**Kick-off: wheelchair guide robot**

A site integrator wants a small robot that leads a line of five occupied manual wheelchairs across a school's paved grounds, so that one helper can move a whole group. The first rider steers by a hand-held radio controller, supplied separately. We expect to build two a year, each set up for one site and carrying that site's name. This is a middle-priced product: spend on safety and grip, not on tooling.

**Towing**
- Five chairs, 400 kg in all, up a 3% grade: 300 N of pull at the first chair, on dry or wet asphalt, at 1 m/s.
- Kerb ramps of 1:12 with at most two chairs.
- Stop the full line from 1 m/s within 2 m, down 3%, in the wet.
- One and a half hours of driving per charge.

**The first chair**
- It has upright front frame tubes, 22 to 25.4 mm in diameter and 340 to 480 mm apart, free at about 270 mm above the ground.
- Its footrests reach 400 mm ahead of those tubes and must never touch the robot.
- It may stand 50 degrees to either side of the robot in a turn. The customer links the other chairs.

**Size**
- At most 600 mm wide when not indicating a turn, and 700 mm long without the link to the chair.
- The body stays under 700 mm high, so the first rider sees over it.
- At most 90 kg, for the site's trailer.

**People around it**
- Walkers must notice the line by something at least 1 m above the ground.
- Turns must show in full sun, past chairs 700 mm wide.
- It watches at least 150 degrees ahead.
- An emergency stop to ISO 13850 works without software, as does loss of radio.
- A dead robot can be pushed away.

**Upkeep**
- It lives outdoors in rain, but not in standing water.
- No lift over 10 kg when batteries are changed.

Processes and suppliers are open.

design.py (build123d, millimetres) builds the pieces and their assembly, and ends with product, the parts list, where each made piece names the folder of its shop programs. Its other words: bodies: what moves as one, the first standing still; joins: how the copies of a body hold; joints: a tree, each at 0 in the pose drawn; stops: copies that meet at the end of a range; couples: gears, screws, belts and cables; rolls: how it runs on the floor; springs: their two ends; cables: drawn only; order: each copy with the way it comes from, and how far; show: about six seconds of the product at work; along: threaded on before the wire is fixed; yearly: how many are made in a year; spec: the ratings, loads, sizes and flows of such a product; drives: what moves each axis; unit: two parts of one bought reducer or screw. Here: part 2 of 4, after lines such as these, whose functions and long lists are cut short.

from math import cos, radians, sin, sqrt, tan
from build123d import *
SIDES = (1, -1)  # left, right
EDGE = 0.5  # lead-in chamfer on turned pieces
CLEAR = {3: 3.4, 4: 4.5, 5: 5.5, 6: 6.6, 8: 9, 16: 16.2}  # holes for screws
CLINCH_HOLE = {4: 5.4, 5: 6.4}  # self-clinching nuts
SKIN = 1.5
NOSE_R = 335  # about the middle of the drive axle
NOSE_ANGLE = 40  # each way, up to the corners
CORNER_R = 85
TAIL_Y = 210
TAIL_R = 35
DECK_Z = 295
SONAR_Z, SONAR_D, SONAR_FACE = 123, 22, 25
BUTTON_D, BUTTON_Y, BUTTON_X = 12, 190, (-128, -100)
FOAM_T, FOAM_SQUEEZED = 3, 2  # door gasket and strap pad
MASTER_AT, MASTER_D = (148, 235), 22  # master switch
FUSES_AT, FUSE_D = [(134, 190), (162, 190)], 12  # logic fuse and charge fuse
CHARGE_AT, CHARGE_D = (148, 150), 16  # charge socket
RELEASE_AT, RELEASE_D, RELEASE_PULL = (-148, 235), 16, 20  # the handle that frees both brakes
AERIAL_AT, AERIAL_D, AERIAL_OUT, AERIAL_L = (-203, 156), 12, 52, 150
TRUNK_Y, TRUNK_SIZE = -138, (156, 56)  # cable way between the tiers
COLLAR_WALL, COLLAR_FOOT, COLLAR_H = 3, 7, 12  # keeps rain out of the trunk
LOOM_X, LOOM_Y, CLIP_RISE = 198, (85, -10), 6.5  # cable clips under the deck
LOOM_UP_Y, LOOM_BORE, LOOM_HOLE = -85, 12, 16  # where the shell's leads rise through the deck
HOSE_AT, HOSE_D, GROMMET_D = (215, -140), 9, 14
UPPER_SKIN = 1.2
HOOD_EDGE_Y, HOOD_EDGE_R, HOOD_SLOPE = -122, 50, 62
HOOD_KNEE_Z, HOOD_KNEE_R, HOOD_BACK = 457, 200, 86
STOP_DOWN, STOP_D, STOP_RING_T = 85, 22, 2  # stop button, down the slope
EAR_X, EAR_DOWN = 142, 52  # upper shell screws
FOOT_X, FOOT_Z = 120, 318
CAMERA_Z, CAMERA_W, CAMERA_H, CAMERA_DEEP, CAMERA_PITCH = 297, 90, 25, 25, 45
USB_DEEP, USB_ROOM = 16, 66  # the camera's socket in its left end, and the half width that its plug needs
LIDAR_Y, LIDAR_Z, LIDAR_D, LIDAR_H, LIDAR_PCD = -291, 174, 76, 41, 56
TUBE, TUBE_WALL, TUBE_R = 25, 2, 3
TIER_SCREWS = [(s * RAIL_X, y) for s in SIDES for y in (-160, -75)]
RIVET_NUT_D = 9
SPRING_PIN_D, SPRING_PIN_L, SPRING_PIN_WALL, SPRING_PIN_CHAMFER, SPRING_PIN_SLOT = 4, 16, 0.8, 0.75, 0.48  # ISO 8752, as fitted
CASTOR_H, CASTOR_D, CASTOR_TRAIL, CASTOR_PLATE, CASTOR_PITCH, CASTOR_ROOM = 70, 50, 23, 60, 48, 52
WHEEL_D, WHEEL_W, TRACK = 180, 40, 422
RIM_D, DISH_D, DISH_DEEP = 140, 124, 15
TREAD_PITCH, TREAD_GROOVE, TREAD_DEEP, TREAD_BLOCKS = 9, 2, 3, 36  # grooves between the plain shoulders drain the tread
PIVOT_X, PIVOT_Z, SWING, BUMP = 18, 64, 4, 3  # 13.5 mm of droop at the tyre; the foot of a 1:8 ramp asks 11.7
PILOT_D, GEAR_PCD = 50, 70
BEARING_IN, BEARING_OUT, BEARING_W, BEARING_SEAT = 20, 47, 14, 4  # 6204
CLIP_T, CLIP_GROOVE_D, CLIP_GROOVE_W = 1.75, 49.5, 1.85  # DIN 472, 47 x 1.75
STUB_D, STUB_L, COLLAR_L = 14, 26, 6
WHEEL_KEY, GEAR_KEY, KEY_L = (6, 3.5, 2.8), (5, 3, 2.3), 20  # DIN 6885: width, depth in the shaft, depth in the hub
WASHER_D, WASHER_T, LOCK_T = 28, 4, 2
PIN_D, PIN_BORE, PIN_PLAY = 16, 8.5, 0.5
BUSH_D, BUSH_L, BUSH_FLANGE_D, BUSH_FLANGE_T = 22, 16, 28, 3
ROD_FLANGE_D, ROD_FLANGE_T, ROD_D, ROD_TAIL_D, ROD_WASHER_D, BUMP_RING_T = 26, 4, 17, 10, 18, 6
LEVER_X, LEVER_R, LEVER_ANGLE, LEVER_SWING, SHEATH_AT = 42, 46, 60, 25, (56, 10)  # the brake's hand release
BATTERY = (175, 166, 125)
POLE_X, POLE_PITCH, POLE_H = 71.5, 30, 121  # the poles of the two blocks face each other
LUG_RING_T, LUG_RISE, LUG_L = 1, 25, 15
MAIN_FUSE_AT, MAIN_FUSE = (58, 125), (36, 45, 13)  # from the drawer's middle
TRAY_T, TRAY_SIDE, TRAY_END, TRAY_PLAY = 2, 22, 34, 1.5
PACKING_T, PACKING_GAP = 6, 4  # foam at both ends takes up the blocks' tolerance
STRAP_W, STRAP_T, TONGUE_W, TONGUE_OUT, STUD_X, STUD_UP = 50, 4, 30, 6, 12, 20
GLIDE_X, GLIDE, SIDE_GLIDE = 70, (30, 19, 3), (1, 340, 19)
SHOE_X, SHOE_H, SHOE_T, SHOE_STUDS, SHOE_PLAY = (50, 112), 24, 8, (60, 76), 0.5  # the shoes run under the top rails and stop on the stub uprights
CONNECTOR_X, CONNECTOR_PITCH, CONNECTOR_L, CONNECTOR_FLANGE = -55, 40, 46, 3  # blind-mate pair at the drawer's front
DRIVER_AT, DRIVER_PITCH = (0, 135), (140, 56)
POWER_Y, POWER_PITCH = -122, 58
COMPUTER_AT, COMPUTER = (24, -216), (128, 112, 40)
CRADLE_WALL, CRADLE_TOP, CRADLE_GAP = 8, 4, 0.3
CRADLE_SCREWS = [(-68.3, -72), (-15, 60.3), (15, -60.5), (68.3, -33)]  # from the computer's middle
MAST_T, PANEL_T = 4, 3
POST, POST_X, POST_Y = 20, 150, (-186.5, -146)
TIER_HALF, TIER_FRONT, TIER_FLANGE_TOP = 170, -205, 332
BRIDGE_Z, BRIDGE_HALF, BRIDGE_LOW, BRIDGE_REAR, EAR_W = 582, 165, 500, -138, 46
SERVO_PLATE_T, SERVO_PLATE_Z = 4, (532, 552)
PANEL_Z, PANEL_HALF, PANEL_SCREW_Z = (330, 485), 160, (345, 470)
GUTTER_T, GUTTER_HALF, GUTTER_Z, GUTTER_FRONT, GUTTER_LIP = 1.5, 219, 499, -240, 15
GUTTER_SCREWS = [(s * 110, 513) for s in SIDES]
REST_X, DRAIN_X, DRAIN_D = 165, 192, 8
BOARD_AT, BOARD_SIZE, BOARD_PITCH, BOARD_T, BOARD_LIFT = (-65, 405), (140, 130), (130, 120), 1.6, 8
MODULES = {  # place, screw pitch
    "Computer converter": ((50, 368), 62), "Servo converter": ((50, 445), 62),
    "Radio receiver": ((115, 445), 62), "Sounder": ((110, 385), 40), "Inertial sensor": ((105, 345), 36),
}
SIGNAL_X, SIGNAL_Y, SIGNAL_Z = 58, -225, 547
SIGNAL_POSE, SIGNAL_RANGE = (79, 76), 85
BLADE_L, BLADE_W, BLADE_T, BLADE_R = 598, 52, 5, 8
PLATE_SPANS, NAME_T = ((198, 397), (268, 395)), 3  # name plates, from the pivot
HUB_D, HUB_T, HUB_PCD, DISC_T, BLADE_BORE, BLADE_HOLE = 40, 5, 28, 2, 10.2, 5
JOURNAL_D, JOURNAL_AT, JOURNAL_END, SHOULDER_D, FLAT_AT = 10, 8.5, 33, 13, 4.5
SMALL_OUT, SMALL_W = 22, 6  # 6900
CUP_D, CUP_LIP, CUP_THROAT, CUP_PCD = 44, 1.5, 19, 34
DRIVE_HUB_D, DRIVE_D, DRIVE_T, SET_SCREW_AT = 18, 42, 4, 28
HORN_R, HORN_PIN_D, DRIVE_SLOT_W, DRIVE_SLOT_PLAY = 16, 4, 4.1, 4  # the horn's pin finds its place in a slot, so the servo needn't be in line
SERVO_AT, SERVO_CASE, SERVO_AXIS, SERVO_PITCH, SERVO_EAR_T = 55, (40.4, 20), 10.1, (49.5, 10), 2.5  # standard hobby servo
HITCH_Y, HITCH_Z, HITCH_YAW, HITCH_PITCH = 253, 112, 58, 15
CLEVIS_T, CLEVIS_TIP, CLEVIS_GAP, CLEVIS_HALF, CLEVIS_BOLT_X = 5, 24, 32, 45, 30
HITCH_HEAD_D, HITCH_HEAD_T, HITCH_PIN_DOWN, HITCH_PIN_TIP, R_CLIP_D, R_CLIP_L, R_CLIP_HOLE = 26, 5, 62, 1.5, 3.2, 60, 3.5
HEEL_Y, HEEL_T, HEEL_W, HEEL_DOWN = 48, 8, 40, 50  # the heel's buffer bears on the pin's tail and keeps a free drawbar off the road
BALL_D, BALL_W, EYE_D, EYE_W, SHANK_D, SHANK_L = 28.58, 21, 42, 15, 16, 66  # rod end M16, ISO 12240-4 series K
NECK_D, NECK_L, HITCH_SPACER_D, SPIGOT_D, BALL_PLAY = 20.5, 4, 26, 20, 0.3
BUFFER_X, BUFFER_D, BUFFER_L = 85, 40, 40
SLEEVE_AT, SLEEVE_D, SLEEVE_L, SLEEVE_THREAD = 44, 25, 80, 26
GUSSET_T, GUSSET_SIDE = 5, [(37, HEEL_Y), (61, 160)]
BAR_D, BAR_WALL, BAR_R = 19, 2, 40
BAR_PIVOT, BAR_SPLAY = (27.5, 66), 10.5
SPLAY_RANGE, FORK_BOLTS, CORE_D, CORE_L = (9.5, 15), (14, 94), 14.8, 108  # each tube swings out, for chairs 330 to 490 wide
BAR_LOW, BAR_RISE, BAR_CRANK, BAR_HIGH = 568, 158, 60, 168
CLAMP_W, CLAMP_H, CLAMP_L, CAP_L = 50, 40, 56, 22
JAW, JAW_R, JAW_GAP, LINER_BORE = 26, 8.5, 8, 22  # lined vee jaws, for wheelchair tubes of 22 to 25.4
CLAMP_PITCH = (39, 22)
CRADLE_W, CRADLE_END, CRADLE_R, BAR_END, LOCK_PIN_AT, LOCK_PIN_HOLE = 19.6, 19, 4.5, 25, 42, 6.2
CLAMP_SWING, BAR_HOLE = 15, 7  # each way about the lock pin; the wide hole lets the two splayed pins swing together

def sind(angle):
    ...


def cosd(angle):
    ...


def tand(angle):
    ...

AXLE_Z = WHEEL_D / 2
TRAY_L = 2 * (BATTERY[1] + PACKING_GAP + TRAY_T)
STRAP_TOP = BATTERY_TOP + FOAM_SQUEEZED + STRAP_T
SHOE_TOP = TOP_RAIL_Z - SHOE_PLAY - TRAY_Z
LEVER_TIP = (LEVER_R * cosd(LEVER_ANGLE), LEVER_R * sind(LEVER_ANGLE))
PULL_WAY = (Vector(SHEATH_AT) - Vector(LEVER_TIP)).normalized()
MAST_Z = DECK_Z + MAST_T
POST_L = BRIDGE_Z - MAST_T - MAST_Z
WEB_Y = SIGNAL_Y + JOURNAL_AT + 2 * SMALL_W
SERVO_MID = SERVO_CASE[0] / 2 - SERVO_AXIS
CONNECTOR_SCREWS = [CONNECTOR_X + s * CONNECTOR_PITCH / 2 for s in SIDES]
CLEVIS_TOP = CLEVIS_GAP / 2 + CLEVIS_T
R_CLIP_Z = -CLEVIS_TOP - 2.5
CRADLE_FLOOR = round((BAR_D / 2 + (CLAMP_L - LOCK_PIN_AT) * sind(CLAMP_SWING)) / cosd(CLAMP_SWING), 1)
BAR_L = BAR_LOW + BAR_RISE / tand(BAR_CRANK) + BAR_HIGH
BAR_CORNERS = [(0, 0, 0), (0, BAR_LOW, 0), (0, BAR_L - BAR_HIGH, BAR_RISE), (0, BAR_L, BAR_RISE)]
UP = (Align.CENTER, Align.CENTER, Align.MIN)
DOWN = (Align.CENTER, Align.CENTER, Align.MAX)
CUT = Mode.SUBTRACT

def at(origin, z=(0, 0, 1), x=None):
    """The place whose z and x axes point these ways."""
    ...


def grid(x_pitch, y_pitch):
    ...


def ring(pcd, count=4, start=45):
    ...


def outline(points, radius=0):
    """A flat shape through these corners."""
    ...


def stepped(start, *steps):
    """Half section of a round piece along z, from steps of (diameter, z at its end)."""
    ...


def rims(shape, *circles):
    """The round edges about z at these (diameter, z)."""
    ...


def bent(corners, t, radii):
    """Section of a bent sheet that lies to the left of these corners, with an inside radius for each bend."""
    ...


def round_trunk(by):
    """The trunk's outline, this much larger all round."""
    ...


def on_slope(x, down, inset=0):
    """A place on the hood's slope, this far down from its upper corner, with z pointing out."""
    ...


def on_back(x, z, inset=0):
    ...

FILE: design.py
def make_computer_cradle():
    """Four legs under a plate that holds the computer down on its rubber feet; its origin is the middle of the computer's underside."""
    x, y, high = COMPUTER[0] / 2 + CRADLE_GAP, COMPUTER[1] / 2 + CRADLE_GAP, COMPUTER[2]
    low = (Align.MIN,) * 3
    with BuildPart() as cradle:
        with BuildSketch(Plane.XY.offset(high)):
            add(outline([(-x - CRADLE_WALL, -y - 24), (-x, -y - 24), (-x, -y - CRADLE_WALL), (31, -y - CRADLE_WALL), (x + CRADLE_WALL, -46), (x + CRADLE_WALL, -20),
                         (0, 20), (0, y + CRADLE_WALL), (-30, y + CRADLE_WALL), (-30, 20), (-x - CRADLE_WALL, 20)]))
            with Locations((-10, -22)):
                SlotOverall(76, 36, mode=CUT)  # leaves the computer's lid open to the air
        extrude(amount=CRADLE_TOP)
        with Locations((-x - CRADLE_WALL, -y - 24, 0)):
            Box(CRADLE_WALL, y + 44, high, align=low)
        with Locations((-x - CRADLE_WALL, -54, 0)):
            Box(CRADLE_WALL, 48, high - 6, align=low, mode=CUT)  # for the USB plugs
        with Locations((x, -46, 0)):
            Box(CRADLE_WALL, 26, high, align=low)
        with Locations((-30, y, 0)):
            Box(30, CRADLE_WALL, high, align=low)
        extrude(Plane.YZ.offset(-1) * outline([(-y, 0), (-y, high), (-y - CRADLE_WALL, high), (-y - CRADLE_WALL, 10), (-y - 22, 4), (-y - 22, 0)]), 32, dir=(1, 0, 0))
        with Locations(*CRADLE_SCREWS):
            Hole(2.5, 9)  # heat-set inserts M4
    return cradle.part


def tray_studs():
    """For the door, the socket and the shoes: x, height, which end of the tray, and what the nut clamps."""
    return ([(s * STUD_X, STUD_UP, 1, STRAP_T + SKIN + TRAY_T) for s in SIDES] + [(x, STUD_UP, -1, CONNECTOR_FLANGE) for x in CONNECTOR_SCREWS]
            + [(s * x, SHOE_TOP - SHOE_H / 2, -1, SHOE_T) for s in SIDES for x in SHOE_STUDS])


def make_battery_tray():
    half_w, half_l, relief = BATTERY[0] / 2 + TRAY_PLAY + TRAY_T, TRAY_L / 2, 2 * TRAY_T + 2
    with BuildPart() as tray:
        extrude(Plane.XZ * bent([(-half_w, TRAY_SIDE), (-half_w, 0), (half_w, 0), (half_w, TRAY_SIDE)], TRAY_T, [TRAY_T] * 2), half_l - relief, both=True)
        extrude(Plane.YZ * bent([(-half_l, STRAP_TOP + 6), (-half_l, 0), (half_l, 0), (half_l, TRAY_END)], TRAY_T, [TRAY_T] * 2), half_w - relief, both=True)
        with Locations(*[(x, y, 0) for x, y in grid(2 * (half_w - relief), 2 * (half_l - relief))]):
            Cylinder(1.5, 3 * TRAY_T, mode=CUT)  # corner reliefs
        with BuildSketch(Plane.XZ.offset(half_l)):
            with Locations(*[(s * (STRAP_W + half_w) / 2, SHOE_TOP - 2) for s in SIDES]):
                RectangleRounded(half_w, STRAP_W, 4, align=(Align.CENTER, Align.MIN))  # the leads pass over the front wall
            with Locations((0, STRAP_TOP)):
                Rectangle(TONGUE_W + 1, STRAP_T + 1, align=(Align.CENTER, Align.MAX))
        extrude(amount=-TRAY_T, mode=CUT)
        with Locations(*[at((x, end * half_l, z), (0, 1, 0)) for x, z, end, _ in tray_studs()]):
            Hole(2.5, 2 * TRAY_T)  # clinch studs M5
    return tray.part


def make_battery_strap():
    """Its tongue hooks into the tray's front wall; the slots let its leg be pressed down before the nuts are tightened."""
    back, front = TRAY_L / 2 + STRAP_T, -TRAY_L / 2
    with BuildPart() as strap:
        extrude(Plane.YZ * bent([(back, 8), (back, STRAP_TOP), (front - TONGUE_OUT, STRAP_TOP)], STRAP_T, [STRAP_T]), STRAP_W / 2, both=True)
        with BuildSketch(Plane.XZ):
            with Locations(*[(s * STUD_X, 0) for s in SIDES]):
                SlotCenterToCenter(2 * STUD_UP + 6, CLEAR[5], rotation=90)
        extrude(amount=-TRAY_L, mode=CUT)
        with BuildSketch(Plane.XY.offset(STRAP_TOP)):
            with Locations(*[(s * (TONGUE_W + STRAP_W) / 2, front + TRAY_T + 1) for s in SIDES]):
                RectangleRounded(STRAP_W, STRAP_W, 1, align=(Align.CENTER, Align.MAX))
        extrude(amount=-STRAP_T, mode=CUT)
    return strap.part


def make_drawer_shoe():
    """Its origin lies in the drawer's middle plane, level with the studs."""
    with BuildPart() as shoe:
        with BuildSketch():
            with Locations((sum(SHOE_X) / 2, 0)):
                RectangleRounded(SHOE_X[1] - SHOE_X[0], SHOE_H, 2)
            with Locations(*[(x, 0) for x in SHOE_STUDS]):
                Circle(CLEAR[5] / 2, mode=CUT)
        extrude(amount=SHOE_T)
    return shoe.part


# ---------------------------------------------------------------- mast and signal arms

def make_tier_plate():
    foot, top = (on_back(0, z, UPPER_SKIN).position for z in (DECK_Z, TIER_FLANGE_TOP))
    with BuildPart() as plate:
        extrude(Plane.YZ * bent([(TIER_FRONT, DECK_Z), (foot.Y + (foot.Z - DECK_Z) / tand(HOOD_BACK), DECK_Z), (top.Y, top.Z)], MAST_T, [MAST_T]), TIER_HALF, both=True)
        with BuildSketch(Plane.XY.offset(DECK_Z)):
            with Locations((0, TRUNK_Y)):
                add(round_trunk(COLLAR_FOOT + 1.5))
            with Locations(*TIER_SCREWS, *[(s * POST_X, y) for s in SIDES for y in POST_Y]):
                Circle(CLEAR[6] / 2)
        extrude(amount=MAST_T, mode=CUT)
        with Locations(*[on_back(s * FOOT_X, FOOT_Z) for s in SIDES]):
            Hole(CLINCH_HOLE[5] / 2, 6)
    return plate.part


def mast_post(heights):
    with BuildPart() as post:
        Box(POST, POST, POST_L, align=UP)
        with Locations((0, 0, 0), (0, 0, POST_L)):
            Hole(3, 16)  # M6
        with Locations(*[at((0, POST / 2, z - MAST_Z), (0, 1, 0)) for z in heights]):
            Hole(2.5)  # M5
    return post.part


def make_front_post():
    return mast_post(SERVO_PLATE_Z)


def make_rear_post():
    return mast_post(PANEL_SCREW_Z)


def make_arm_bridge():
    tip = on_slope(0, EAR_DOWN + 12, UPPER_SKIN).position
    with BuildPart() as bridge:
        corners = [(tip.Y, tip.Z), (tip.Y - (BRIDGE_Z - tip.Z) / tand(HOOD_SLOPE), BRIDGE_Z), (WEB_Y, BRIDGE_Z), (WEB_Y, BRIDGE_LOW)]
        extrude(Plane.YZ * bent(corners, MAST_T, [MAST_T] * 2), BRIDGE_HALF, both=True)
        with BuildSketch(Plane.XY.offset(BRIDGE_Z)):
            with Locations((0, BRIDGE_REAR)):
                RectangleRounded(2 * (BRIDGE_HALF - EAR_W), 100, 6, align=(Align.CENTER, Align.MIN))  # room for the stop button
            with Locations(*[(s * POST_X, y) for s in SIDES for y in POST_Y]):
                Circle(CLEAR[6] / 2)
            with Locations(*TIER_SCREWS[::2]):
                Circle(8)  # lets a long hexagon key reach the tier screws
        extrude(amount=-60, mode=CUT)
        with BuildSketch(Plane.XZ.offset(-WEB_Y)):
            with Locations(*[(s * SIGNAL_X, SIGNAL_Z) for s in SIDES]):
                Circle(CUP_THROAT / 2)
                with Locations(*ring(CUP_PCD)):
                    Circle(CLEAR[4] / 2)
            with Locations(*GUTTER_SCREWS):
                Circle(CLEAR[4] / 2)
        extrude(amount=-MAST_T, mode=CUT)
        with Locations(*[on_slope(s * EAR_X, EAR_DOWN) for s in SIDES]):
            Hole(CLINCH_HOLE[5] / 2, 6)
    return bridge.part


def servo_screws():
    return [(s * (SIGNAL_X + SERVO_MID) + x, y) for s in SIDES for x, y in grid(*SERVO_PITCH)]


def make_servo_plate():
    """Its origin lies between the two pivots."""
    with BuildPart() as plate:
        with BuildSketch():
            with Locations((0, -2)):
                RectangleRounded(2 * POST_X + POST, 48, 4)
            with Locations(*[(s * (SIGNAL_X + SERVO_MID), 0) for s in SIDES]):
                Rectangle(SERVO_CASE[0] + 0.6, SERVO_CASE[1] + 0.6, mode=CUT)
            with Locations(*[(s * POST_X, z - SIGNAL_Z) for s in SIDES for z in SERVO_PLATE_Z]):
                Circle(CLEAR[5] / 2, mode=CUT)
        extrude(amount=SERVO_PLATE_T)
        with Locations(*servo_screws()):
            Hole(2)  # M4
    return plate.part


def module_screws():
    return [(x + dx, z + dz) for name, ((x, z), pitch) in MODULES.items() for s in SIDES for dx, dz in [(s * pitch / 2, 0) if pitch < 50 else (0, s * pitch / 2)]]


def board_screws():
    return [(BOARD_AT[0] + x, BOARD_AT[1] + z) for x, z in grid(*BOARD_PITCH)]


def make_electronics_plate():
    with BuildPart() as plate:
        with BuildSketch():
            with Locations((0, sum(PANEL_Z) / 2)):
                RectangleRounded(2 * PANEL_HALF, PANEL_Z[1] - PANEL_Z[0], 5)
            with Locations(*[(s * POST_X, z) for s in SIDES for z in PANEL_SCREW_Z]):
                Circle(CLEAR[5] / 2, mode=CUT)
        extrude(amount=PANEL_T)
        with Locations(*module_screws(), *board_screws()):
            Hole(1.5)  # M3
    return plate.part


def make_controller_board():
    with BuildPart() as board:
        with BuildSketch():
            Rectangle(*BOARD_SIZE)
            with Locations(*grid(*BOARD_PITCH)):
                Circle(1.6, mode=CUT)
        extrude(amount=BOARD_T)
    return board.part


def make_gutter():
    """Its origin lies under the bridge's web, in the middle."""
    front, relief, blade = GUTTER_FRONT - WEB_Y, 2 * GUTTER_T + 1.5, SIGNAL_Y - BLADE_T / 2 - WEB_Y
    with BuildPart() as gutter:
        extrude(Plane.YZ * bent([(front, GUTTER_LIP), (front, 0), (0, 0), (0, GUTTER_LIP + 7)], GUTTER_T, [GUTTER_T] * 2), GUTTER_HALF - relief, both=True)
        ends = bent([(-GUTTER_HALF, GUTTER_LIP), (-GUTTER_HALF, 0), (GUTTER_HALF, 0), (GUTTER_HALF, GUTTER_LIP)], GUTTER_T, [GUTTER_T] * 2)
        extrude(Plane.XZ.offset(-front / 2) * ends, -front / 2 - relief, both=True)  # the corners are sealed with silicone
        with Locations(*[(x, y + front / 2, 0) for x, y in grid(2 * (GUTTER_HALF - relief), -front - 2 * relief)]):
            Cylinder(1.2, 3 * GUTTER_T, mode=CUT)
        with Locations(*[(s * REST_X, blade + 2, 0) for s in SIDES]):
            Hole(CLEAR[4] / 2)
        with Locations((DRAIN_X, front / 2, 0)):
            Hole(DRAIN_D / 2 + 0.15)
        with Locations(*[at((x, 0, z - GUTTER_Z), (0, 1, 0)) for x, z in GUTTER_SCREWS]):
            Hole(CLINCH_HOLE[4] / 2, 3)
    return gutter.part


def make_bearing_cup():
    """It stands on the bridge's web, which shuts the two bearings in."""
    with BuildPart() as cup:
        Cylinder(CUP_D / 2, 2 * SMALL_W + CUP_LIP, align=UP)
        Hole(SMALL_OUT / 2, 2 * SMALL_W)
        Hole(CUP_THROAT / 2)
        chamfer(rims(cup, (CUP_D, 0), (SMALL_OUT, 0), (CUP_D, 2 * SMALL_W + CUP_LIP)), EDGE)
        with Locations(*ring(CUP_PCD)):
            Hole(2)  # M4
    return cup.part


def make_arm_hub():
    """Its origin is the face behind the blade; the blade points along +x."""
    with BuildPart() as hub:
        revolve(stepped(-JOURNAL_END, (JOURNAL_D - 0.02, -JOURNAL_AT - 2 * SMALL_W), (JOURNAL_D + 0.01, -JOURNAL_AT), (SHOULDER_D, -HUB_T), (HUB_D, 0), (JOURNAL_D, BLADE_T - 1)), Axis.Z)
        chamfer(rims(hub, (JOURNAL_D - 0.02, -JOURNAL_END), (JOURNAL_D, BLADE_T - 1), (HUB_D, -HUB_T), (HUB_D, 0)), EDGE)
        with Locations((-FLAT_AT, 0, -JOURNAL_END)):
            Box(2, JOURNAL_D, 2 * (JOURNAL_END - SET_SCREW_AT), align=(Align.MAX, Align.CENTER, Align.MIN), mode=CUT)
        with Locations(*ring(HUB_PCD)):
            Hole(2)  # M4
    return hub.part


def make_drive_disc():
    """It lies in the hub's coordinates. Its nose bears on the inner rings; with two slots it serves either side."""
    nose = -JOURNAL_AT - 2 * SMALL_W
    with BuildPart() as disc:
        revolve(stepped(-JOURNAL_END - DRIVE_T, (DRIVE_D, -JOURNAL_END), (DRIVE_HUB_D, nose - MAST_T - 0.5), (SHOULDER_D, nose)), Axis.Z)
        Hole(JOURNAL_D / 2 + 0.01)
        chamfer(rims(disc, (DRIVE_D, -JOURNAL_END - DRIVE_T), (DRIVE_D, -JOURNAL_END), (SHOULDER_D, nose)), 0.3)
        with BuildSketch(Plane.XY.offset(-JOURNAL_END)):
            with Locations(*[(0, s * (HORN_R - DRIVE_SLOT_PLAY + DRIVE_D / 2)) for s in SIDES]):
                SlotCenterToCenter(DRIVE_D, DRIVE_SLOT_W, rotation=90)
        extrude(amount=-DRIVE_T, mode=CUT)
        with Locations(at((-DRIVE_HUB_D / 2, 0, -SET_SCREW_AT), (1, 0, 0))):
            Hole(2, DRIVE_HUB_D / 2)  # M4
    return disc.part


def make_clamp_disc():
    with BuildPart() as disc:
        Cylinder(HUB_D / 2 + 2, DISC_T, align=UP)
        with Locations(*ring(HUB_PCD)):
            Hole(CLEAR[4] / 2)
    return disc.part


def make_blade():
    with BuildPart() as blade:
        with BuildSketch() as shape:
            Rectangle(BLADE_L, BLADE_W, align=(Align.MIN, Align.CENTER))
            fillet(shape.vertices().group_by(Axis.X)[-1], BLADE_R)
            Circle(BLADE_W / 2)
        extrude(amount=BLADE_T)
        Hole(BLADE_BORE / 2)
        with Locations(*ring(HUB_PCD)):
            Hole(BLADE_HOLE / 2)
    return blade.part


def name_plate(start, end):
    with BuildPart() as plate:
        with BuildSketch():
            RectangleRounded(end - start, BLADE_W, 3, align=(Align.MIN, Align.CENTER))
        extrude(amount=NAME_T)
    return plate.part


def make_long_name_plate():
    return name_plate(*PLATE_SPANS[0])


def make_short_name_plate():
    return name_plate(*PLATE_SPANS[1])


# ---------------------------------------------------------------- hitch and drawbar

def make_clevis_back():
    with BuildPart() as back:
        with BuildSketch():
            RectangleRounded(2 * CLEVIS_HALF + 10, 2 * CLEVIS_TOP + 8, 4)
            with Locations(*[(s * CLEVIS_BOLT_X, 0) for s in SIDES]):
                Circle(CLEAR[8] / 2, mode=CUT)
        extrude(amount=CLEVIS_T)
    return back.part


def make_clevis_cheek():
    """Its origin lies on the hitch pin."""
    root = TAIL_Y + SKIN + CLEVIS_T - HITCH_Y
    with BuildPart() as cheek:
        with BuildSketch() as shape:
            add(outline([(-CLEVIS_HALF, root), (CLEVIS_HALF, root), (CLEVIS_TIP, CLEVIS_TIP), (-CLEVIS_TIP, CLEVIS_TIP)]))
            fillet(shape.vertices().group_by(Axis.Y)[-1], 20)
        extrude(amount=CLEVIS_T)
        Hole(SPIGOT_D / 2)
        chamfer(rims(cheek, (SPIGOT_D, CLEVIS_T)), EDGE)
    return cheek.part


def make_hitch_spacer():
    """It is pressed into a cheek from inside. The neck, at z = 0, bears on the ball and stops the eye's tilt."""
    shoulder = (CLEVIS_GAP - BALL_W) / 2 - BALL_PLAY
    end = shoulder + CLEVIS_T
    with BuildPart() as spacer:
        revolve(stepped(0, (NECK_D, NECK_L), (HITCH_SPACER_D, shoulder), (SPIGOT_D + 0.05, end)), Axis.Z)
        Hole(CLEAR[16] / 2)
        chamfer(rims(spacer, (HITCH_SPACER_D, NECK_L), (SPIGOT_D + 0.05, end)), EDGE)
    return spacer.part


def make_hitch_pin():
    """Its origin is the middle of the ball."""
    d, top = SHANK_D - 0.1, CLEVIS_TOP + HITCH_HEAD_T
    with BuildPart() as pin:
        revolve(stepped(-HITCH_PIN_DOWN, (d, CLEVIS_TOP), (HITCH_HEAD_D, top)), Axis.Z)
        chamfer(rims(pin, (d, -HITCH_PIN_DOWN)), HITCH_PIN_TIP)
        chamfer(rims(pin, (HITCH_HEAD_D, CLEVIS_TOP), (HITCH_HEAD_D, top)), EDGE)
        with Locations(at((0, 0, R_CLIP_Z), (1, 0, 0))):
            Hole(R_CLIP_HOLE / 2)
    return pin.part


def make_drawbar_heel():
    """It hangs under the gusset; its origin lies on the buffer's stud, and y points up."""
    top = HEEL_DOWN - BAR_D / 2 - GUSSET_T
    with BuildPart() as heel:
        with BuildSketch() as shape:
            with Locations((0, top)):
                Rectangle(HEEL_W, top + BUFFER_D / 2, align=(Align.CENTER, Align.MAX))
            fillet(shape.vertices().group_by(Axis.Y)[0], 16)
        extrude(amount=HEEL_T)
        Hole(4)  # M8
    return heel.part


def make_drawbar_sleeve():
    with BuildPart() as sleeve:
        Cylinder(SLEEVE_D / 2, SLEEVE_L, align=UP)
        chamfer(sleeve.edges().filter_by(GeomType.CIRCLE), EDGE)
        Hole(SHANK_D / 2, SLEEVE_THREAD)  # M16
    return sleeve.part


def fork_plate(slot):
    """A plate under or over both tubes, with a slot this wide for the sleeve, and for each tube a pivot hole and a slot."""
    reach, middle = FORK_BOLTS[1] - FORK_BOLTS[0], sum(SPLAY_RANGE) / 2
    with BuildPart() as plate:
        with BuildSketch():
            add(outline(GUSSET_SIDE + [(-x, y) for x, y in GUSSET_SIDE[::-1]], 4))
            with Locations((0, SLEEVE_AT + SLEEVE_L / 2)):
                SlotCenterToCenter(SLEEVE_L, slot, rotation=90, mode=CUT)
            for s in SIDES:
                with Locations(Location((s * BAR_PIVOT[0], BAR_PIVOT[1], 0), -s * middle)):
                    Circle(CLEAR[6] / 2, mode=CUT)
                    with Locations((0, reach)):
                        SlotOverall(round(reach * radians(SPLAY_RANGE[1] - SPLAY_RANGE[0]), 1) + 6, CLEAR[6], mode=CUT)
        extrude(amount=GUSSET_T)
    return plate.part


def make_drawbar_gusset():
    return fork_plate(round(sqrt(SLEEVE_D**2 - BAR_D**2), 1) + 0.1)  # the sleeve is welded along both sides


def make_fork_plate():
    return fork_plate(BAR_D + 1)  # clear of the sleeve, so that the screws squeeze the tubes

def make_tube_core():
    """It is bonded into the tube's front end, which the fork's screws would flatten."""
    with BuildPart() as core:
        Cylinder(CORE_D / 2, CORE_L, align=UP)
        chamfer(core.edges().filter_by(GeomType.CIRCLE), EDGE)
        with Locations(*[at((0, 0, z), (1, 0, 0)) for z in FORK_BOLTS]):
            Hole(CLEAR[6] / 2)
    return core.part


def make_drawbar_tube():
    with BuildPart() as bar:
        with BuildLine():
            FilletPolyline(*BAR_CORNERS, radius=BAR_R)
        with BuildSketch(Plane.XZ):
            Circle(BAR_D / 2)
            Circle(BAR_D / 2 - BAR_WALL, mode=CUT)
        sweep()
        with Locations(at((0, BAR_L + BAR_END - LOCK_PIN_AT, BAR_RISE), (1, 0, 0))):
            Hole(BAR_HOLE / 2, BAR_D)
        with Locations(*[(0, y, 0) for y in FORK_BOLTS]):
            Hole(CLEAR[6] / 2, BAR_D)
    return bar.part


def jaws():
    """The two vees, as they stand round the thinnest tube and its liner."""
    with BuildSketch() as shape:
        RectangleRounded(JAW, JAW, JAW_R, rotation=45)
    return shape.sketch


def make_clamp_body():
    """Its origin lies on the wheelchair's tube; the drawbar's end swings in the cradle at -y, whose floor stops it."""
    with BuildPart() as body:
        with Locations((0, -JAW_GAP / 2)):
            Box(CLAMP_W, CLAMP_L - JAW_GAP / 2, CLAMP_H, align=(Align.CENTER, Align.MAX, Align.CENTER))
        fillet(body.edges().filter_by(Axis.Z).group_by(Axis.Y)[0], 6)
        extrude(jaws(), CLAMP_H, both=True, mode=CUT)
        with BuildSketch(Plane.XY.offset(-CRADLE_FLOOR)):
            with Locations((0, -CRADLE_END)):
                RectangleRounded(CRADLE_W, CLAMP_L, CRADLE_R, align=(Align.CENTER, Align.MAX))
        extrude(amount=CLAMP_H, mode=CUT)
        with Locations(at((0, -LOCK_PIN_AT, 0), (1, 0, 0))):
            Hole(LOCK_PIN_HOLE / 2)
        with Locations(*[at((x, -JAW_GAP / 2, z), (0, 1, 0)) for x, z in grid(*CLAMP_PITCH)]):
            Hole(2.5, 17)  # M5
    return body.part


def make_clamp_cap():
    with BuildPart() as cap:
        with Locations((0, JAW_GAP / 2)):
            Box(CLAMP_W, CAP_L - JAW_GAP / 2, CLAMP_H, align=(Align.CENTER, Align.MIN, Align.CENTER))
        fillet(cap.edges().filter_by(Axis.Z).group_by(Axis.Y)[-1], 1)
        extrude(jaws(), CLAMP_H, both=True, mode=CUT)
        with Locations(*[at((x, 0, z), (0, 1, 0)) for x, z in grid(*CLAMP_PITCH)]):
            Hole(CLEAR[5] / 2)
    return cap.part


# ---------------------------------------------------------------- standard parts

CAP_HEADS = {3: (5.5, 2.5), 4: (7, 3), 5: (8.5, 4), 6: (10, 5), 8: (13, 6)}  # ISO 4762: across, key
BUTTON_HEADS = {3: (5.7, 1.65, 2), 4: (7.6, 2.2, 2.5), 5: (9.5, 2.75, 3), 6: (10.5, 3.3, 4), 8: (14, 4.4, 5)}  # ISO 7380: across, height, key
NUTS = {4: (7, 3.2), 5: (8, 4.7), 6: (10, 5.2), 8: (13, 6.8), 16: (24, 14.8)}  # across flats, height


def make_cap_screw(d, length):
    across, key = CAP_HEADS[d]
    with BuildPart() as screw:
        revolve(stepped(-length, (d, 0), (across, d)), Axis.Z)
        chamfer(rims(screw, (d, -length), (across, d)), d / 10)
        with BuildSketch(Plane.XY.offset(d)):
            RegularPolygon(key / 2, 6, major_radius=False)
        extrude(amount=-d / 2, mode=CUT)
    return screw.part


def make_button_screw(d, length):
    across, height, key = BUTTON_HEADS[d]
    with BuildPart() as screw:
        with BuildSketch(Plane.XZ):
            with BuildLine():
                Polyline((0.65 * key, height), (0, height), (0, -length), (d / 2, -length), (d / 2, 0), (across / 2, 0), (across / 2, 0.15 * height))
                RadiusArc((0.65 * key, height), (across / 2, 0.15 * height), 0.6 * across)
            make_face()
        revolve(axis=Axis.Z)
        with BuildSketch(Plane.XY.offset(height)):
            RegularPolygon(key / 2, 6, major_radius=False)
        extrude(amount=-0.6 * height, mode=CUT)
    return screw.part


def hexagon(flats, height, bore, collar=0):
    with BuildPart() as nut:
        with BuildSketch():
            RegularPolygon(flats / 2, 6, major_radius=False)
        extrude(amount=height)
        if collar:
            Cylinder(0.47 * flats, height + collar, align=UP)
        Hole(bore / 2)
    return nut.part


def make_nut(d):
    return hexagon(*NUTS[d], d)


def make_lock_nut(d):
    return hexagon(*NUTS[d], d, 0.3 * d)


def make_thin_nut():
    return hexagon(NUTS[16][0], 8, 16)


def sleeve(bore, start, *steps):
    """A round part from steps of (diameter, z at its end), bored through."""
    with BuildPart() as part:
        revolve(stepped(start, *steps), Axis.Z)
        if bore:
            with Locations((0, 0, start)):
                Hole(bore / 2)
    return part.part


def chamfered(bore, outside, width, *diameters):
    """A bearing's ring, with the edges of these diameters broken."""
    with BuildPart() as part:
        add(sleeve(bore, 0, (outside, width)))
        chamfer(rims(part, *[(d, z) for d in diameters for z in (0, width)]), 0.3 if width < 10 else 0.6)
    return part.part


def make_clinch_nut(d):
    return sleeve(d, -0.9, (CLINCH_HOLE[d], 0), ({4: 7.9, 5: 8.7}[d], 2))


def make_clinch_stud():
    return sleeve(0, 0, (5, 20))


def make_rivet_nut():
    with BuildPart() as nut:
        add(sleeve(6, -14, (RIVET_NUT_D - 0.1, 0), (10.5, 0.5)))  # lower than the deck, so that the mast clamps the shell
        Hole(3.6, 7.5)  # the neck that folds
    return nut.part


def make_insert():
    return sleeve(4, -6, (5, 0))


def make_stop_washer():
    return sleeve(6.4, 0, (ROD_WASHER_D, 1.6))


def make_fork_washer():
    return sleeve(6.4, 0, (12, 1.6))


def make_bump_ring():
    return sleeve(ROD_TAIL_D, -BUMP_RING_T, (ROD_WASHER_D, 0))


def make_lock_washer():
    return sleeve(8.4, 0, (13.5, LOCK_T))


def make_square_plug():
    # Its ribs are drawn as pressed in
    with BuildPart() as plug:
        for width, radius, height in ((TUBE, TUBE_R, 2), (TUBE - 2 * TUBE_WALL + 0.04, 1.1, -10)):
            with BuildSketch():
                RectangleRounded(width, width, radius)
            extrude(amount=height)
        Box(TUBE - 8, TUBE - 8, 10, align=DOWN, mode=CUT)
    return plug.part


def make_r_clip():
    """The straight leg lies along x, and the other sits round the pin on the z axis."""
    grip, loop, bend, y = (SHANK_D + R_CLIP_D) / 2, 2.4 * R_CLIP_D, 2 * R_CLIP_D, 3.2 * R_CLIP_D
    x = sqrt((grip + bend) ** 2 - y**2)
    back = -x - sqrt((bend + loop) ** 2 - (y - loop) ** 2)
    f, g, tip = loop / (loop + bend), grip / (grip + bend), R_CLIP_L + back - loop - R_CLIP_D / 2
    with BuildPart() as clip:
        with BuildLine() as wire:
            run = Line((tip, 0), (back, 0))
            for end in ((back - f * (x + back), loop + f * (y - loop)), (-g * x, g * y), (g * x, g * y), (x + 0.77 * bend, y - 0.64 * bend)):
                run = TangentArc(run @ 1, end, tangent=run % 1)
        with BuildSketch(Plane((tip, 0, 0), z_dir=(-1, 0, 0))):
            Circle(R_CLIP_D / 2)
        sweep(path=wire.line)
    return clip.part


def make_ballast_pin():
    with BuildPart() as pin:
        with Locations((0, 0, -SPRING_PIN_L / 2)):
            Cylinder(SPRING_PIN_D / 2, SPRING_PIN_L)
            chamfer(pin.edges().filter_by(GeomType.CIRCLE), SPRING_PIN_CHAMFER, 0.5 * SPRING_PIN_WALL)
            Cylinder(SPRING_PIN_D / 2 - SPRING_PIN_WALL, SPRING_PIN_L, mode=Mode.SUBTRACT)
        with Locations((0, -SPRING_PIN_D / 2, -SPRING_PIN_L / 2)):
            Box(SPRING_PIN_SLOT, SPRING_PIN_D, SPRING_PIN_L, mode=Mode.SUBTRACT)
    return pin.part


def make_set_screw():
    with BuildPart() as screw:
        Cylinder(2, 4, align=DOWN)
        with BuildSketch():
            RegularPolygon(1, 6, major_radius=False)
        extrude(amount=-1.5, mode=CUT)
    return screw.part


def make_standoff():
    with BuildPart() as standoff:
        with BuildSketch():
            RegularPolygon(2.75, 6, major_radius=False, rotation=30)
        extrude(amount=BOARD_LIFT)
        Cylinder(1.5, 6, align=DOWN)
        with Locations((0, 0, BOARD_LIFT)):
            Cylinder(1.5, 6, align=DOWN, mode=CUT)
    return standoff.part


def make_key(width):
    with BuildPart() as key:
        with BuildSketch():
            SlotOverall(KEY_L, width)
        extrude(amount=width)
    return key.part


def make_circlip():
    with BuildPart() as clip:
        with BuildSketch():
            Circle(CLIP_GROOVE_D / 2)
            with Locations((0, -1)):
                Circle(CLIP_GROOVE_D / 2 - 3.4, mode=CUT)
            with Locations(*[(s * 6.5, -21) for s in SIDES]):
                Circle(2.8)
                Circle(1.25, mode=CUT)
            with Locations((0, -21)):
                Rectangle(7.3, 12, mode=CUT)
        extrude(amount=CLIP_T)
    return clip.part


def make_bush():
    tip = BUSH_FLANGE_T - BUSH_L
    with BuildPart() as bush:
        add(sleeve(PIN_D, tip, (BUSH_D + 0.04, 0), (BUSH_FLANGE_D, BUSH_FLANGE_T)))
        chamfer(rims(bush, (PIN_D, tip), (BUSH_D + 0.04, tip), (PIN_D, BUSH_FLANGE_T)), 0.4)
    return bush.part


def make_wheel_bearing_inner():
    return chamfered(BEARING_IN, 28.6, BEARING_W, BEARING_IN)


def make_wheel_bearing_outer():
    return chamfered(29.2, BEARING_OUT, BEARING_W, BEARING_OUT)


def make_arm_bearing_inner():
    return chamfered(JOURNAL_D, 13.8, SMALL_W, JOURNAL_D)


def make_arm_bearing_outer():
    return chamfered(14.4, SMALL_OUT, SMALL_W, SMALL_OUT)


def make_tyre():
    with BuildPart() as tyre:
        Cylinder(WHEEL_D / 2, WHEEL_W, align=UP)
        fillet(tyre.edges().filter_by(GeomType.CIRCLE), 5)
        Hole(RIM_D / 2 + 0.05)  # bond line
        with BuildSketch(Plane.XZ):
            with Locations((WHEEL_D / 2, WHEEL_W / 2)), GridLocations(1, TREAD_PITCH, 1, 3):
                Rectangle(2 * TREAD_DEEP, TREAD_GROOVE)
        revolve(axis=Axis.Z, mode=CUT)
        with Locations((0, 0, WHEEL_W / 2)), PolarLocations(WHEEL_D / 2, TREAD_BLOCKS, 180 / TREAD_BLOCKS):
            Box(2 * TREAD_DEEP, TREAD_GROOVE, 2 * TREAD_PITCH - TREAD_GROOVE, mode=CUT)
    return tyre.part


# ---------------------------------------------------------------- bought units

def make_gearbox_case():
    """The gearmotor's parts share one origin: the mounting face, with the output toward +z."""
    with BuildPart() as case:
        revolve(stepped(-62, (90, -56), (62, -12), (84, 0), (PILOT_D - 0.04, 3)), Axis.Z)
        revolve(stepped(-62, (12, -52), (50, -24), (30.2, 3)), Axis.Z, mode=CUT)
        with Locations(*ring(GEAR_PCD)):
            Hole(3)
    return case.part


def make_gearbox_output():
    with BuildPart() as output:
        revolve(stepped(-34, (48, -24.2), (30, 4)), Axis.Z)
        add(sleeve(0, -34, (14.4, -26)), mode=CUT)  # the sun pinion runs in the carrier
        Cylinder(STUB_D / 2, 44, mode=CUT)
        Box(STUB_D / 2 + GEAR_KEY[2], GEAR_KEY[0], 44, align=(Align.MIN, Align.CENTER, Align.CENTER), mode=CUT)
    return output.part


def make_motor_stator():
    with BuildPart() as stator:
        revolve(stepped(-102, (90, -62)), Axis.Z)
        chamfer(rims(stator, (90, -102)), 2)
        for z in (-92, -86, -80, -74):
            add(sleeve(86, z, (92, z + 3)), mode=CUT)  # cooling ribs
        revolve(stepped(-102, (10.2, -96), (57, -68), (10.2, -62)), Axis.Z, mode=CUT)
        with Locations((40, 0, -82)):
            Box(13, 16, 26, align=(Align.MIN, Align.CENTER, Align.CENTER))  # sockets for the phases and the Hall sensors
    return stator.part


def make_motor_rotor():
    return sleeve(0, -142, (8, -102), (10, -95), (56, -69), (10, -50), (14, -26.2))


def make_brake_body():
    with BuildPart() as brake:
        revolve(stepped(-131, (56, -102)), Axis.Z)
        revolve(stepped(-131, (15, -107), (42, -102)), Axis.Z, mode=CUT)
        with Locations((-26, 0, -120)):
            Box(8, 10, 8, align=(Align.MAX, Align.CENTER, Align.CENTER))  # socket for the coil and the release switch
    return brake.part


def make_release_bracket():
    """Two rings on the brake, with the lever between them, and the stop for the cable's sheath. The origin lies on the motor's axis, and y points up."""
    with BuildPart() as bracket:
        with BuildSketch():
            Circle(32)
            SlotCenterPoint((SHEATH_AT[0] / 2, SHEATH_AT[1] / 2), SHEATH_AT, 11)
            Circle(28, mode=CUT)
        extrude(amount=4, both=True)
        Cylinder(LEVER_R + 5, 3, mode=CUT)
        with Locations(at((*SHEATH_AT, 0), PULL_WAY)):
            Hole(2.6, 10)
    return bracket.part


def make_release_lever():
    with BuildPart() as lever:
        with BuildSketch():
            Circle(32)
            SlotCenterPoint((LEVER_TIP[0] / 2, LEVER_TIP[1] / 2), LEVER_TIP, 9)
            Circle(28.1, mode=CUT)
        extrude(amount=1.4, both=True)
    return lever.part


def make_brake_disc():
    return sleeve(8, -112, (14, -106.9), (40, -102.1))


def make_encoder_case():
    with BuildPart() as case:
        revolve(stepped(-144, (40, -131)), Axis.Z)
        revolve(stepped(-142.5, (32, -131)), Axis.Z, mode=CUT)
        with Locations((18, 0, -137.5)):
            Box(10, 14, 9, align=(Align.MIN, Align.CENTER, Align.CENTER))  # socket, with the reader behind it
    return case.part


def make_encoder_disc():
    return sleeve(8, -140, (28, -138.5), (13, -134))


def make_castor_top():
    with BuildPart() as top:
        Box(CASTOR_PLATE, CASTOR_PLATE, 2, align=DOWN)
        fillet(top.edges().filter_by(Axis.Z), 5)
        with Locations(*grid(CASTOR_PITCH, CASTOR_PITCH)):
            Hole(3.1)
        revolve(stepped(-14, (11, -12.2), (8, -5.6), (36, -2)), Axis.Z)  # king pin and upper race
    return top.part


def make_castor_fork():
    axle = (-CASTOR_TRAIL, 0, CASTOR_D / 2 - CASTOR_H)
    with BuildPart() as fork:
        extrude(Plane.YZ * bent([(14.5, -CASTOR_H), (14.5, -10), (-14.5, -10), (-14.5, -CASTOR_H)], 2, (3, 3)), CASTOR_D, both=True)
        extrude(Plane.XZ * outline([(20, -9), (20, -18), (axle[0] + 3, axle[2] - 8), (axle[0] - 8, axle[2] - 6), (-20, -9)]), CASTOR_D, both=True, mode=Mode.INTERSECT)
        revolve(stepped(-10, (40, -5.8)), Axis.Z)  # lower race
        Hole(4.1)
        with Locations(at(axle, (0, 1, 0))):
            add(sleeve(0, -18, (10, -14.5), (6, 14.5), (10, 18)))  # axle rivet
    return fork.part


def make_castor_wheel():
    with BuildPart() as wheel:
        with Locations(at((-CASTOR_TRAIL, 0, CASTOR_D / 2 - CASTOR_H), (0, 1, 0))):
            Cylinder(CASTOR_D / 2, 20)
            fillet(wheel.edges().filter_by(GeomType.CIRCLE), 3.2)
            with Locations((0, 0, 10), (0, 0, -10)):
                Cylinder(16.5, 12, mode=CUT)
            Cylinder(7.4, 24.6)
            Hole(3.1)
    return wheel.part


def make_servo_case():
    """Its origin lies on the output's axis, under the ears; the long end points to +x."""
    with BuildPart() as case:
        with Locations((SERVO_MID, 0, -26.7)):
            Box(*SERVO_CASE, 36.7, align=UP)
        fillet(case.edges().filter_by(Axis.Z), 1)
        with BuildSketch():
            with Locations((SERVO_MID, 0)):
                RectangleRounded(54.5, SERVO_CASE[1], 1.6)
                with Locations(*grid(*SERVO_PITCH)):
                    Circle(2.2, mode=CUT)
        extrude(amount=SERVO_EAR_T)
        add(sleeve(0, 10, (13, 11.6)))
        add(sleeve(0, 7, (9.2, 9.5), (6.1, 11.6)), mode=CUT)
    return case.part


def make_servo_output():
    """The 25-tooth spline with its horn, which points along +x, and the drive pin."""
    with BuildPart() as output:
        revolve(stepped(7.1, (9, 9.4), (5.9, 12), (12, 16)), Axis.Z)
        with BuildSketch(Plane.XY.offset(12)):
            SlotCenterPoint((HORN_R / 2, 0), (HORN_R, 0), 2 * HORN_PIN_D)
        extrude(amount=4)
        with Locations((HORN_R, 0, 16)):
            Cylinder(HORN_PIN_D / 2, SERVO_AT - JOURNAL_END - 15, align=UP)
    return output.part


def make_rod_end_eye():
    with BuildPart() as eye:
        Cylinder(EYE_D / 2, EYE_W)
        with Locations(at((0, EYE_D / 2 - 3, 0), (0, 1, 0))):
            Cylinder(SHANK_D / 2, SHANK_L + 3 - EYE_D / 2, align=UP)
        Sphere(BALL_D / 2 + 0.03, mode=CUT)
    return eye.part


def make_rod_end_ball():
    with BuildPart() as ball:
        Sphere(BALL_D / 2)
        Box(BALL_D + 2, BALL_D + 2, BALL_W, mode=Mode.INTERSECT)
        Hole(SHANK_D / 2 + 0.03)
    return ball.part


def make_yaw_buffer():
    return sleeve(0, -10, (8, 0), (BUFFER_D, BUFFER_L))


def make_lock_pin():
    with BuildPart() as pin:
        revolve(stepped(-CLAMP_W - 7, (6, 0), (10, 2), (12, 15), (6, 18)), Axis.Z)
        with Locations((0, 0, 10)):
            Cylinder(4.5, 32, rotation=(0, 90, 0))
        with Locations(*[(s * 2.35, 0, -CLAMP_W - 1.2) for s in SIDES]):
            Sphere(1.1)
    return pin.part


def make_clamp_liner():
    with BuildPart() as liner:
        Cylinder(JAW / 2 + 0.2, CLAMP_H)
        Hole(LINER_BORE / 2)
        Box(JAW, 2, CLAMP_H, align=(Align.MIN, Align.CENTER, Align.CENTER), mode=CUT)
    return liner.part


def pad(*size):
    with BuildPart() as piece:
        Box(*size, align=UP)
    return piece.part


def make_drawer_glide():
    return pad(*GLIDE)


def make_side_glide():
    return pad(*SIDE_GLIDE)


def make_battery_packing():
    return pad(150, 25, PACKING_T)


def make_strap_pad():
    return pad(40, 300, FOAM_T)


def make_arm_rest():
    return sleeve(0, -8, (4, 0), (15, 20))


LUG_BARREL = at((7, 0, 3.2), (cosd(LUG_RISE), 0, sind(LUG_RISE)))


def make_battery():
    with BuildPart() as battery:
        Box(*BATTERY, align=UP)
        fillet(battery.edges(), 3)
        with Locations(*[(s * POLE_X, (POLE_PITCH - BATTERY[1]) / 2, POLE_H) for s in SIDES]):
            with Locations((0, 0, -6)):
                Box(36, 36, 12, align=UP, mode=CUT)
            Cylinder(6, 6, align=DOWN)
            Cylinder(2.5, 9, align=DOWN, mode=CUT)  # M5
    return battery.part


def make_main_fuse():
    """Both leads leave it toward -y."""
    with BuildPart() as fuse:
        Box(*MAIN_FUSE, align=UP)
        fillet(fuse.edges(), 2)
    return fuse.part


def make_cable_lug():
    """Its barrel points along +x and rises out of the battery's recess."""
    with BuildPart() as lug:
        Cylinder(4.8, LUG_RING_T, align=UP)
        Box(9, 5, LUG_RING_T, align=(Align.MIN, Align.CENTER, Align.MIN))
        Hole(2.65)
        with Locations(LUG_BARREL):
            Cylinder(3.3, LUG_L, align=UP)
    return lug.part


def connector_half(length):
    with BuildPart() as half:
        with BuildSketch():
            RectangleRounded(CONNECTOR_PITCH + 14, 18, 3)
            with Locations(*[(s * CONNECTOR_PITCH / 2, 0) for s in SIDES]):
                Circle(CLEAR[5] / 2, mode=CUT)
        extrude(amount=CONNECTOR_FLANGE)
        Box(28, 18, length, align=UP)
    return half.part


def make_battery_socket():
    """The live half, on the drawer; its contacts lie deep in the nose."""
    with BuildPart() as socket_:
        add(connector_half(20))
        Box(24, 14, 32, align=UP)
        chamfer(socket_.edges().group_by(Axis.Z)[-1], 2.5)
        with Locations(*[(s * 5.5, 0, 32) for s in SIDES]):
            Hole(2.1, 11)
    return socket_.part


def make_battery_plug():
    with BuildPart() as plug:
        add(connector_half(CONNECTOR_L - 21))
        with Locations((0, 0, CONNECTOR_L - 33)):
            Box(24.6, 14.6, 12, align=UP, mode=CUT)
            with Locations(*[(s * 5.5, 0, 0) for s in SIDES]):
                Cylinder(2, 10, align=UP)
    return plug.part


def make_computer():
    with BuildPart() as computer:
        Box(*COMPUTER, align=UP)
        fillet(computer.edges().filter_by(Axis.Z), 5)
        with Locations((0, -COMPUTER[1] / 2, 8)), GridLocations(4.4, 1, 25, 1):
            Box(2, 4, 7, mode=CUT)  # air slots
        with Locations(*[(-COMPUTER[0] / 2, -42, z) for z in (16, 28)]):
            Box(18, 12.2, 4.7, mode=CUT)  # USB A sockets
    return computer.part


def make_usb_plug():
    with BuildPart() as plug:
        Box(30, 16, 8, align=(Align.MAX, Align.CENTER, Align.CENTER))
        fillet(plug.edges().filter_by(Axis.X), 2)
        Box(9, 12.2, 4.74, align=(Align.MIN, Align.CENTER, Align.CENTER))
    return plug.part


def make_lidar_adapter():
    with BuildPart() as adapter:
        with BuildSketch():
            RectangleRounded(36, 17, 6)
        extrude(amount=10)
        fillet(adapter.edges().group_by(Axis.Z)[-1], 3)
    return adapter.part


def make_lidar():
    with BuildPart() as lidar:
        revolve(stepped(0, (LIDAR_D, 10), (LIDAR_D - 4, LIDAR_H)), Axis.Z)
        fillet(rims(lidar, (LIDAR_D - 4, LIDAR_H)), 4)
        chamfer(rims(lidar, (LIDAR_D, 10)), 1.5)
        with Locations(*ring(LIDAR_PCD)):
            Hole(1.5, 7)
    return lidar.part


def make_camera():
    """Its face lies at z = 0."""
    with BuildPart() as camera:
        with BuildSketch():
            SlotOverall(CAMERA_W, CAMERA_H)
        extrude(amount=-CAMERA_DEEP)
        with BuildSketch():
            SlotOverall(CAMERA_W - 3, CAMERA_H - 3)
        extrude(amount=-1.5, mode=CUT)
        with Locations(*[(s * CAMERA_PITCH / 2, 0, -CAMERA_DEEP) for s in SIDES]):
            Hole(1.5, 3.5)
        with Locations((CAMERA_W / 2, 0, -USB_DEEP)):
            Box(13, 2.6, 8.4, mode=CUT)  # USB-C socket
    return camera.part


def make_camera_plug():
    """An angled USB-C plug; its origin is the mouth of the socket."""
    with BuildPart() as plug:
        with Locations((0, 0, 6.2)):
            Box(11, 7, 21, align=(Align.MIN, Align.CENTER, Align.MAX))
        fillet(plug.edges().filter_by(Axis.Z), 2)
        Box(6.4, 2.64, 8.4, align=(Align.MAX, Align.CENTER, Align.CENTER))
    return plug.part


def make_camera_glass():
    with BuildPart() as glass:
        with BuildSketch():
            SlotOverall(CAMERA_W - 3, CAMERA_H - 3)
        extrude(amount=-1.5)
        for x, d in ((-23, 12), (0, 5), (23, 12)):  # two imagers and the projector
            with Locations((x, 0, 0)):
                Hole(d / 2, 0.8)
    return glass.part


def flanged(width, length, height, pitch, hole):
    """A potted module with an ear at each end of y."""
    with BuildPart() as module:
        Box(width, length, height, align=UP)
        fillet(module.edges().filter_by(Axis.Z), 2)
        with BuildSketch():
            RectangleRounded(min(width, 20), pitch + 2.6 * hole, 3)
            with Locations(*[(0, s * pitch / 2) for s in SIDES]):
                Circle(hole / 2, mode=CUT)
        extrude(amount=3)
    return module.part


def make_minus_bar():
    return flanged(36, 48, 16, POWER_PITCH, CLEAR[4])


def make_contactor():
    with BuildPart() as contactor:
        add(flanged(50, 46, 50, POWER_PITCH, CLEAR[4]))
        with Locations(*[(s * 13, 0, 50) for s in SIDES]):
            Cylinder(6, 4, align=UP)
            Cylinder(3, 12, align=UP)  # M6 studs
    return contactor.part


def make_contactor_cover():
    """It shuts both studs in; a lead enters at each end."""
    with BuildPart() as cover:
        Box(46, 18, 15, align=UP)
        Box(42, 14, 13.5, align=UP, mode=CUT)
        with Locations(at((0, 0, 9), (1, 0, 0))):
            Hole(3.2)
    return cover.part


def make_motor_driver():
    with BuildPart() as driver:
        Box(DRIVER_PITCH[0] + 12, DRIVER_PITCH[1] + 16, 3, align=UP)
        with Locations(*grid(*DRIVER_PITCH)):
            Hole(CLEAR[4] / 2)
        Box(DRIVER_PITCH[0] - 14, DRIVER_PITCH[1] + 16, 30, align=UP)
        with Locations((0, 8, 30)), GridLocations(8, 1, 15, 1):
            Box(2, DRIVER_PITCH[1], 10, align=UP)  # fins
        with Locations((0, -27, 30)), GridLocations(25, 1, 5, 1):
            Box(16, 8, 10, align=UP)  # keyed sockets: Hall sensors, encoders and control
        with Locations((0, 0, 18)):
            Box(DRIVER_PITCH[0], 22, 11)  # phases
        with Locations((0, -41, 9)):
            Box(34, 10, 12)  # supply
    return driver.part


def make_converter():
    return flanged(50, 52, 22, MODULES["Servo converter"][1], CLEAR[3])


def make_radio_receiver():
    return flanged(40, 52, 20, MODULES["Radio receiver"][1], CLEAR[3])


def make_inertial_sensor():
    return flanged(22, 26, 12, MODULES["Inertial sensor"][1], CLEAR[3])


def make_sounder():
    with BuildPart() as sounder:
        add(flanged(16, 16, 4, MODULES["Sounder"][1], CLEAR[3]))
        Cylinder(15, 18, align=UP)
        with Locations((0, 0, 18)):
            Hole(2.5, 3)
    return sounder.part


# Panel parts: the panel's face lies at z = 0, and a ring nut holds each from behind.
RING_NUTS = {22: (28, 5, 1.5), 16: (20, 3, 1), 12: (16, 3, 0.75), 8: (13, 3, 1)}  # across, height, pitch


def make_ring_nut(d):
    across, height, _ = RING_NUTS[d]
    with BuildPart() as nut:
        Cylinder(across / 2, height, align=DOWN)
        Hole(d / 2)
        with PolarLocations(across / 2, 6):
            Cylinder(0.8, 2 * height, mode=CUT)
    return nut.part


def make_sonar():
    with BuildPart() as sonar:
        revolve(stepped(-22, (12, -16), (SONAR_D, 0), (SONAR_FACE, 2)), Axis.Z)
        chamfer(rims(sonar, (SONAR_FACE, 2)), 1)
        add(sleeve(15.5, 1.5, (16.5, 2)), mode=CUT)  # round the diaphragm
    return sonar.part


def make_stop_body():
    with BuildPart() as body:
        revolve(stepped(-47, (21, -13), (STOP_D, 0), (29.5, 11)), Axis.Z)
        add(sleeve(0, 4, (18.3, 11)), mode=CUT)
    return body.part


def make_stop_ring():
    return sleeve(STOP_D + 0.5, 0, (60, STOP_RING_T))


def make_stop_head():
    with BuildPart() as head:
        revolve(stepped(9.2, (18, 20), (28, 27), (40, 39)), Axis.Z)
        fillet(rims(head, (40, 39)), 7)
    return head.part


def make_button_body():
    with BuildPart() as body:
        revolve(stepped(-20, (9, -12), (BUTTON_D, 0), (15, 2)), Axis.Z)
        add(sleeve(0, -3, (8.2, 2)), mode=CUT)
    return body.part


def make_button_cap():
    with BuildPart() as cap:
        revolve(stepped(-1.4, (8, 3.5), (13, 9)), Axis.Z)
        fillet(rims(cap, (13, 9)), 3)
    return cap.part


def make_master_switch():
    with BuildPart() as switch:
        revolve(stepped(-42, (21, -14), (MASTER_D, 0), (44, 6)), Axis.Z)
        revolve(stepped(-4.1, (14.2, 0.1), (10.2, 6)), Axis.Z, mode=CUT)
    return switch.part


def make_master_key():
    with BuildPart() as key:
        revolve(stepped(-4, (14, 0), (10, 6.1), (26, 12)), Axis.Z)
        with Locations((0, 0, 12)):
            Box(9, 40, 14, align=UP)
        fillet(key.edges().filter_by(Axis.Z).filter_by(lambda e: e.length > 10), 3)
    return key.part


def make_release_body():
    with BuildPart() as body:
        revolve(stepped(-48, (14, -12), (RELEASE_D, 0), (22, 3)), Axis.Z)
        add(sleeve(0, -48, (11.4, -16), (8.2, 3)), mode=CUT)
    return body.part


def make_release_handle():
    with BuildPart() as handle:
        revolve(stepped(-40, (11.2, -16.1 - RELEASE_PULL), (8, 3.1), (14, 22)), Axis.Z)
        with Locations(at((0, 0, 26), (1, 0, 0))):
            Cylinder(7.5, 56)
        fillet(handle.edges().filter_by(GeomType.CIRCLE).filter_by(lambda e: abs(e.arc_center.X) > 20), 4)
    return handle.part


def make_charge_socket():
    with BuildPart() as socket:
        revolve(stepped(-16, (13, -10), (CHARGE_D, 0), (19, 2.5), (16, 9)), Axis.Z)
        add(sleeve(11.6, 1, (14, 9)), mode=CUT)
        with Locations(*[(x, y, 9) for x, y in ring(6, 2, 0)]):
            Hole(1.3, 8)  # the live contacts lie deep in the insert
    return socket.part


def make_fuse_holder():
    with BuildPart() as holder:
        revolve(stepped(-36, (11, -10), (FUSE_D, 0), (16, 3), (14, 11)), Axis.Z)
        chamfer(rims(holder, (14, 11)), 1)
    return holder.part


def make_aerial():
    with BuildPart() as aerial:
        with Locations(at((0, -9, AERIAL_OUT), (0, 1, 0))):
            Cylinder(8, AERIAL_L, align=UP)
        fillet(aerial.edges().filter_by(GeomType.CIRCLE), 4)
        revolve(stepped(-12, (AERIAL_D, 0), (16, 14), (11, AERIAL_OUT)), Axis.Z)
    return aerial.part


def make_grommet():
    return sleeve(HOSE_D + 0.5, -SKIN - 2, (15.4, -SKIN), (GROMMET_D, 0), (18, 2))


def make_loom_grommet():
    return sleeve(LOOM_BORE, -SKIN - 2, (LOOM_HOLE + 1.4, -SKIN), (LOOM_HOLE, 0), (LOOM_HOLE + 4, 2))


def make_loom_clip():
    """It hangs from z = 0; the cables run along y."""
    with BuildPart() as clip:
        Box(42, 25, 2, align=DOWN)
        Box(38, 10, 13, align=DOWN)
        with Locations((0, 0, -CLIP_RISE)):
            Box(34, 10, 9, mode=CUT)
            with Locations((18, 0, 3)):
                Box(4, 10, 1, mode=CUT)  # where it opens
    return clip.part


def make_drain_nipple():
    return sleeve(4.5, -20, (6.5, -8), (DRAIN_D, 0), (12, 1))


# ---------------------------------------------------------------- places

X, Y, Z = Vector(1, 0, 0), Vector(0, 1, 0), Vector(0, 0, 1)


def across(side, x, y=0, z=AXLE_Z):
    """A place in a drive module: z points outward and x to the tail."""
    return at((side * x, y, z), side * X, Y)


def drives(x, y=0, z=AXLE_Z):
    return [across(s, x, y, z) for s in SIDES]


def pivots(y, way=1):
    """Places on both swing arms' axes, this far from the middle, with z pointing away from it."""
    return [at((s * PIVOT_X, e * y, PIVOT_Z), way * e * Y, X) for s in SIDES for e in SIDES]


def pattern(places, points, z=0, way=Z):
    """The points of a pattern at each of these places."""
    return [p * at((x, y, z), way) for p in places for x, y in points]


def signals(z):
    """Places on the two signal arms' axes, this far in front of the hubs' faces, with x along the blade."""
    return [at((s * SIGNAL_X, SIGNAL_Y - z, SIGNAL_Z), -Y, (s * cosd(a), 0, sind(a))) for s, a in zip(SIDES, SIGNAL_POSE)]


def servos(z):
    return [at((s * SIGNAL_X, SIGNAL_Y - z, SIGNAL_Z), -Y, s * X) for s in SIDES]


def behind_skin(angle):
    """How deep a sonar's ring nut stands behind the skin's face, on the curve's inside."""
    r = (NOSE_R if angle <= NOSE_ANGLE else CORNER_R if angle <= 90 else TAIL_R) - SKIN
    return SKIN + r - sqrt(r * r - (RING_NUTS[SONAR_D][0] / 2) ** 2)


def module(name):
    (x, z), pitch = MODULES[name]
    return PANEL * Location((x, z, PANEL_T), 90 * (pitch < 50))
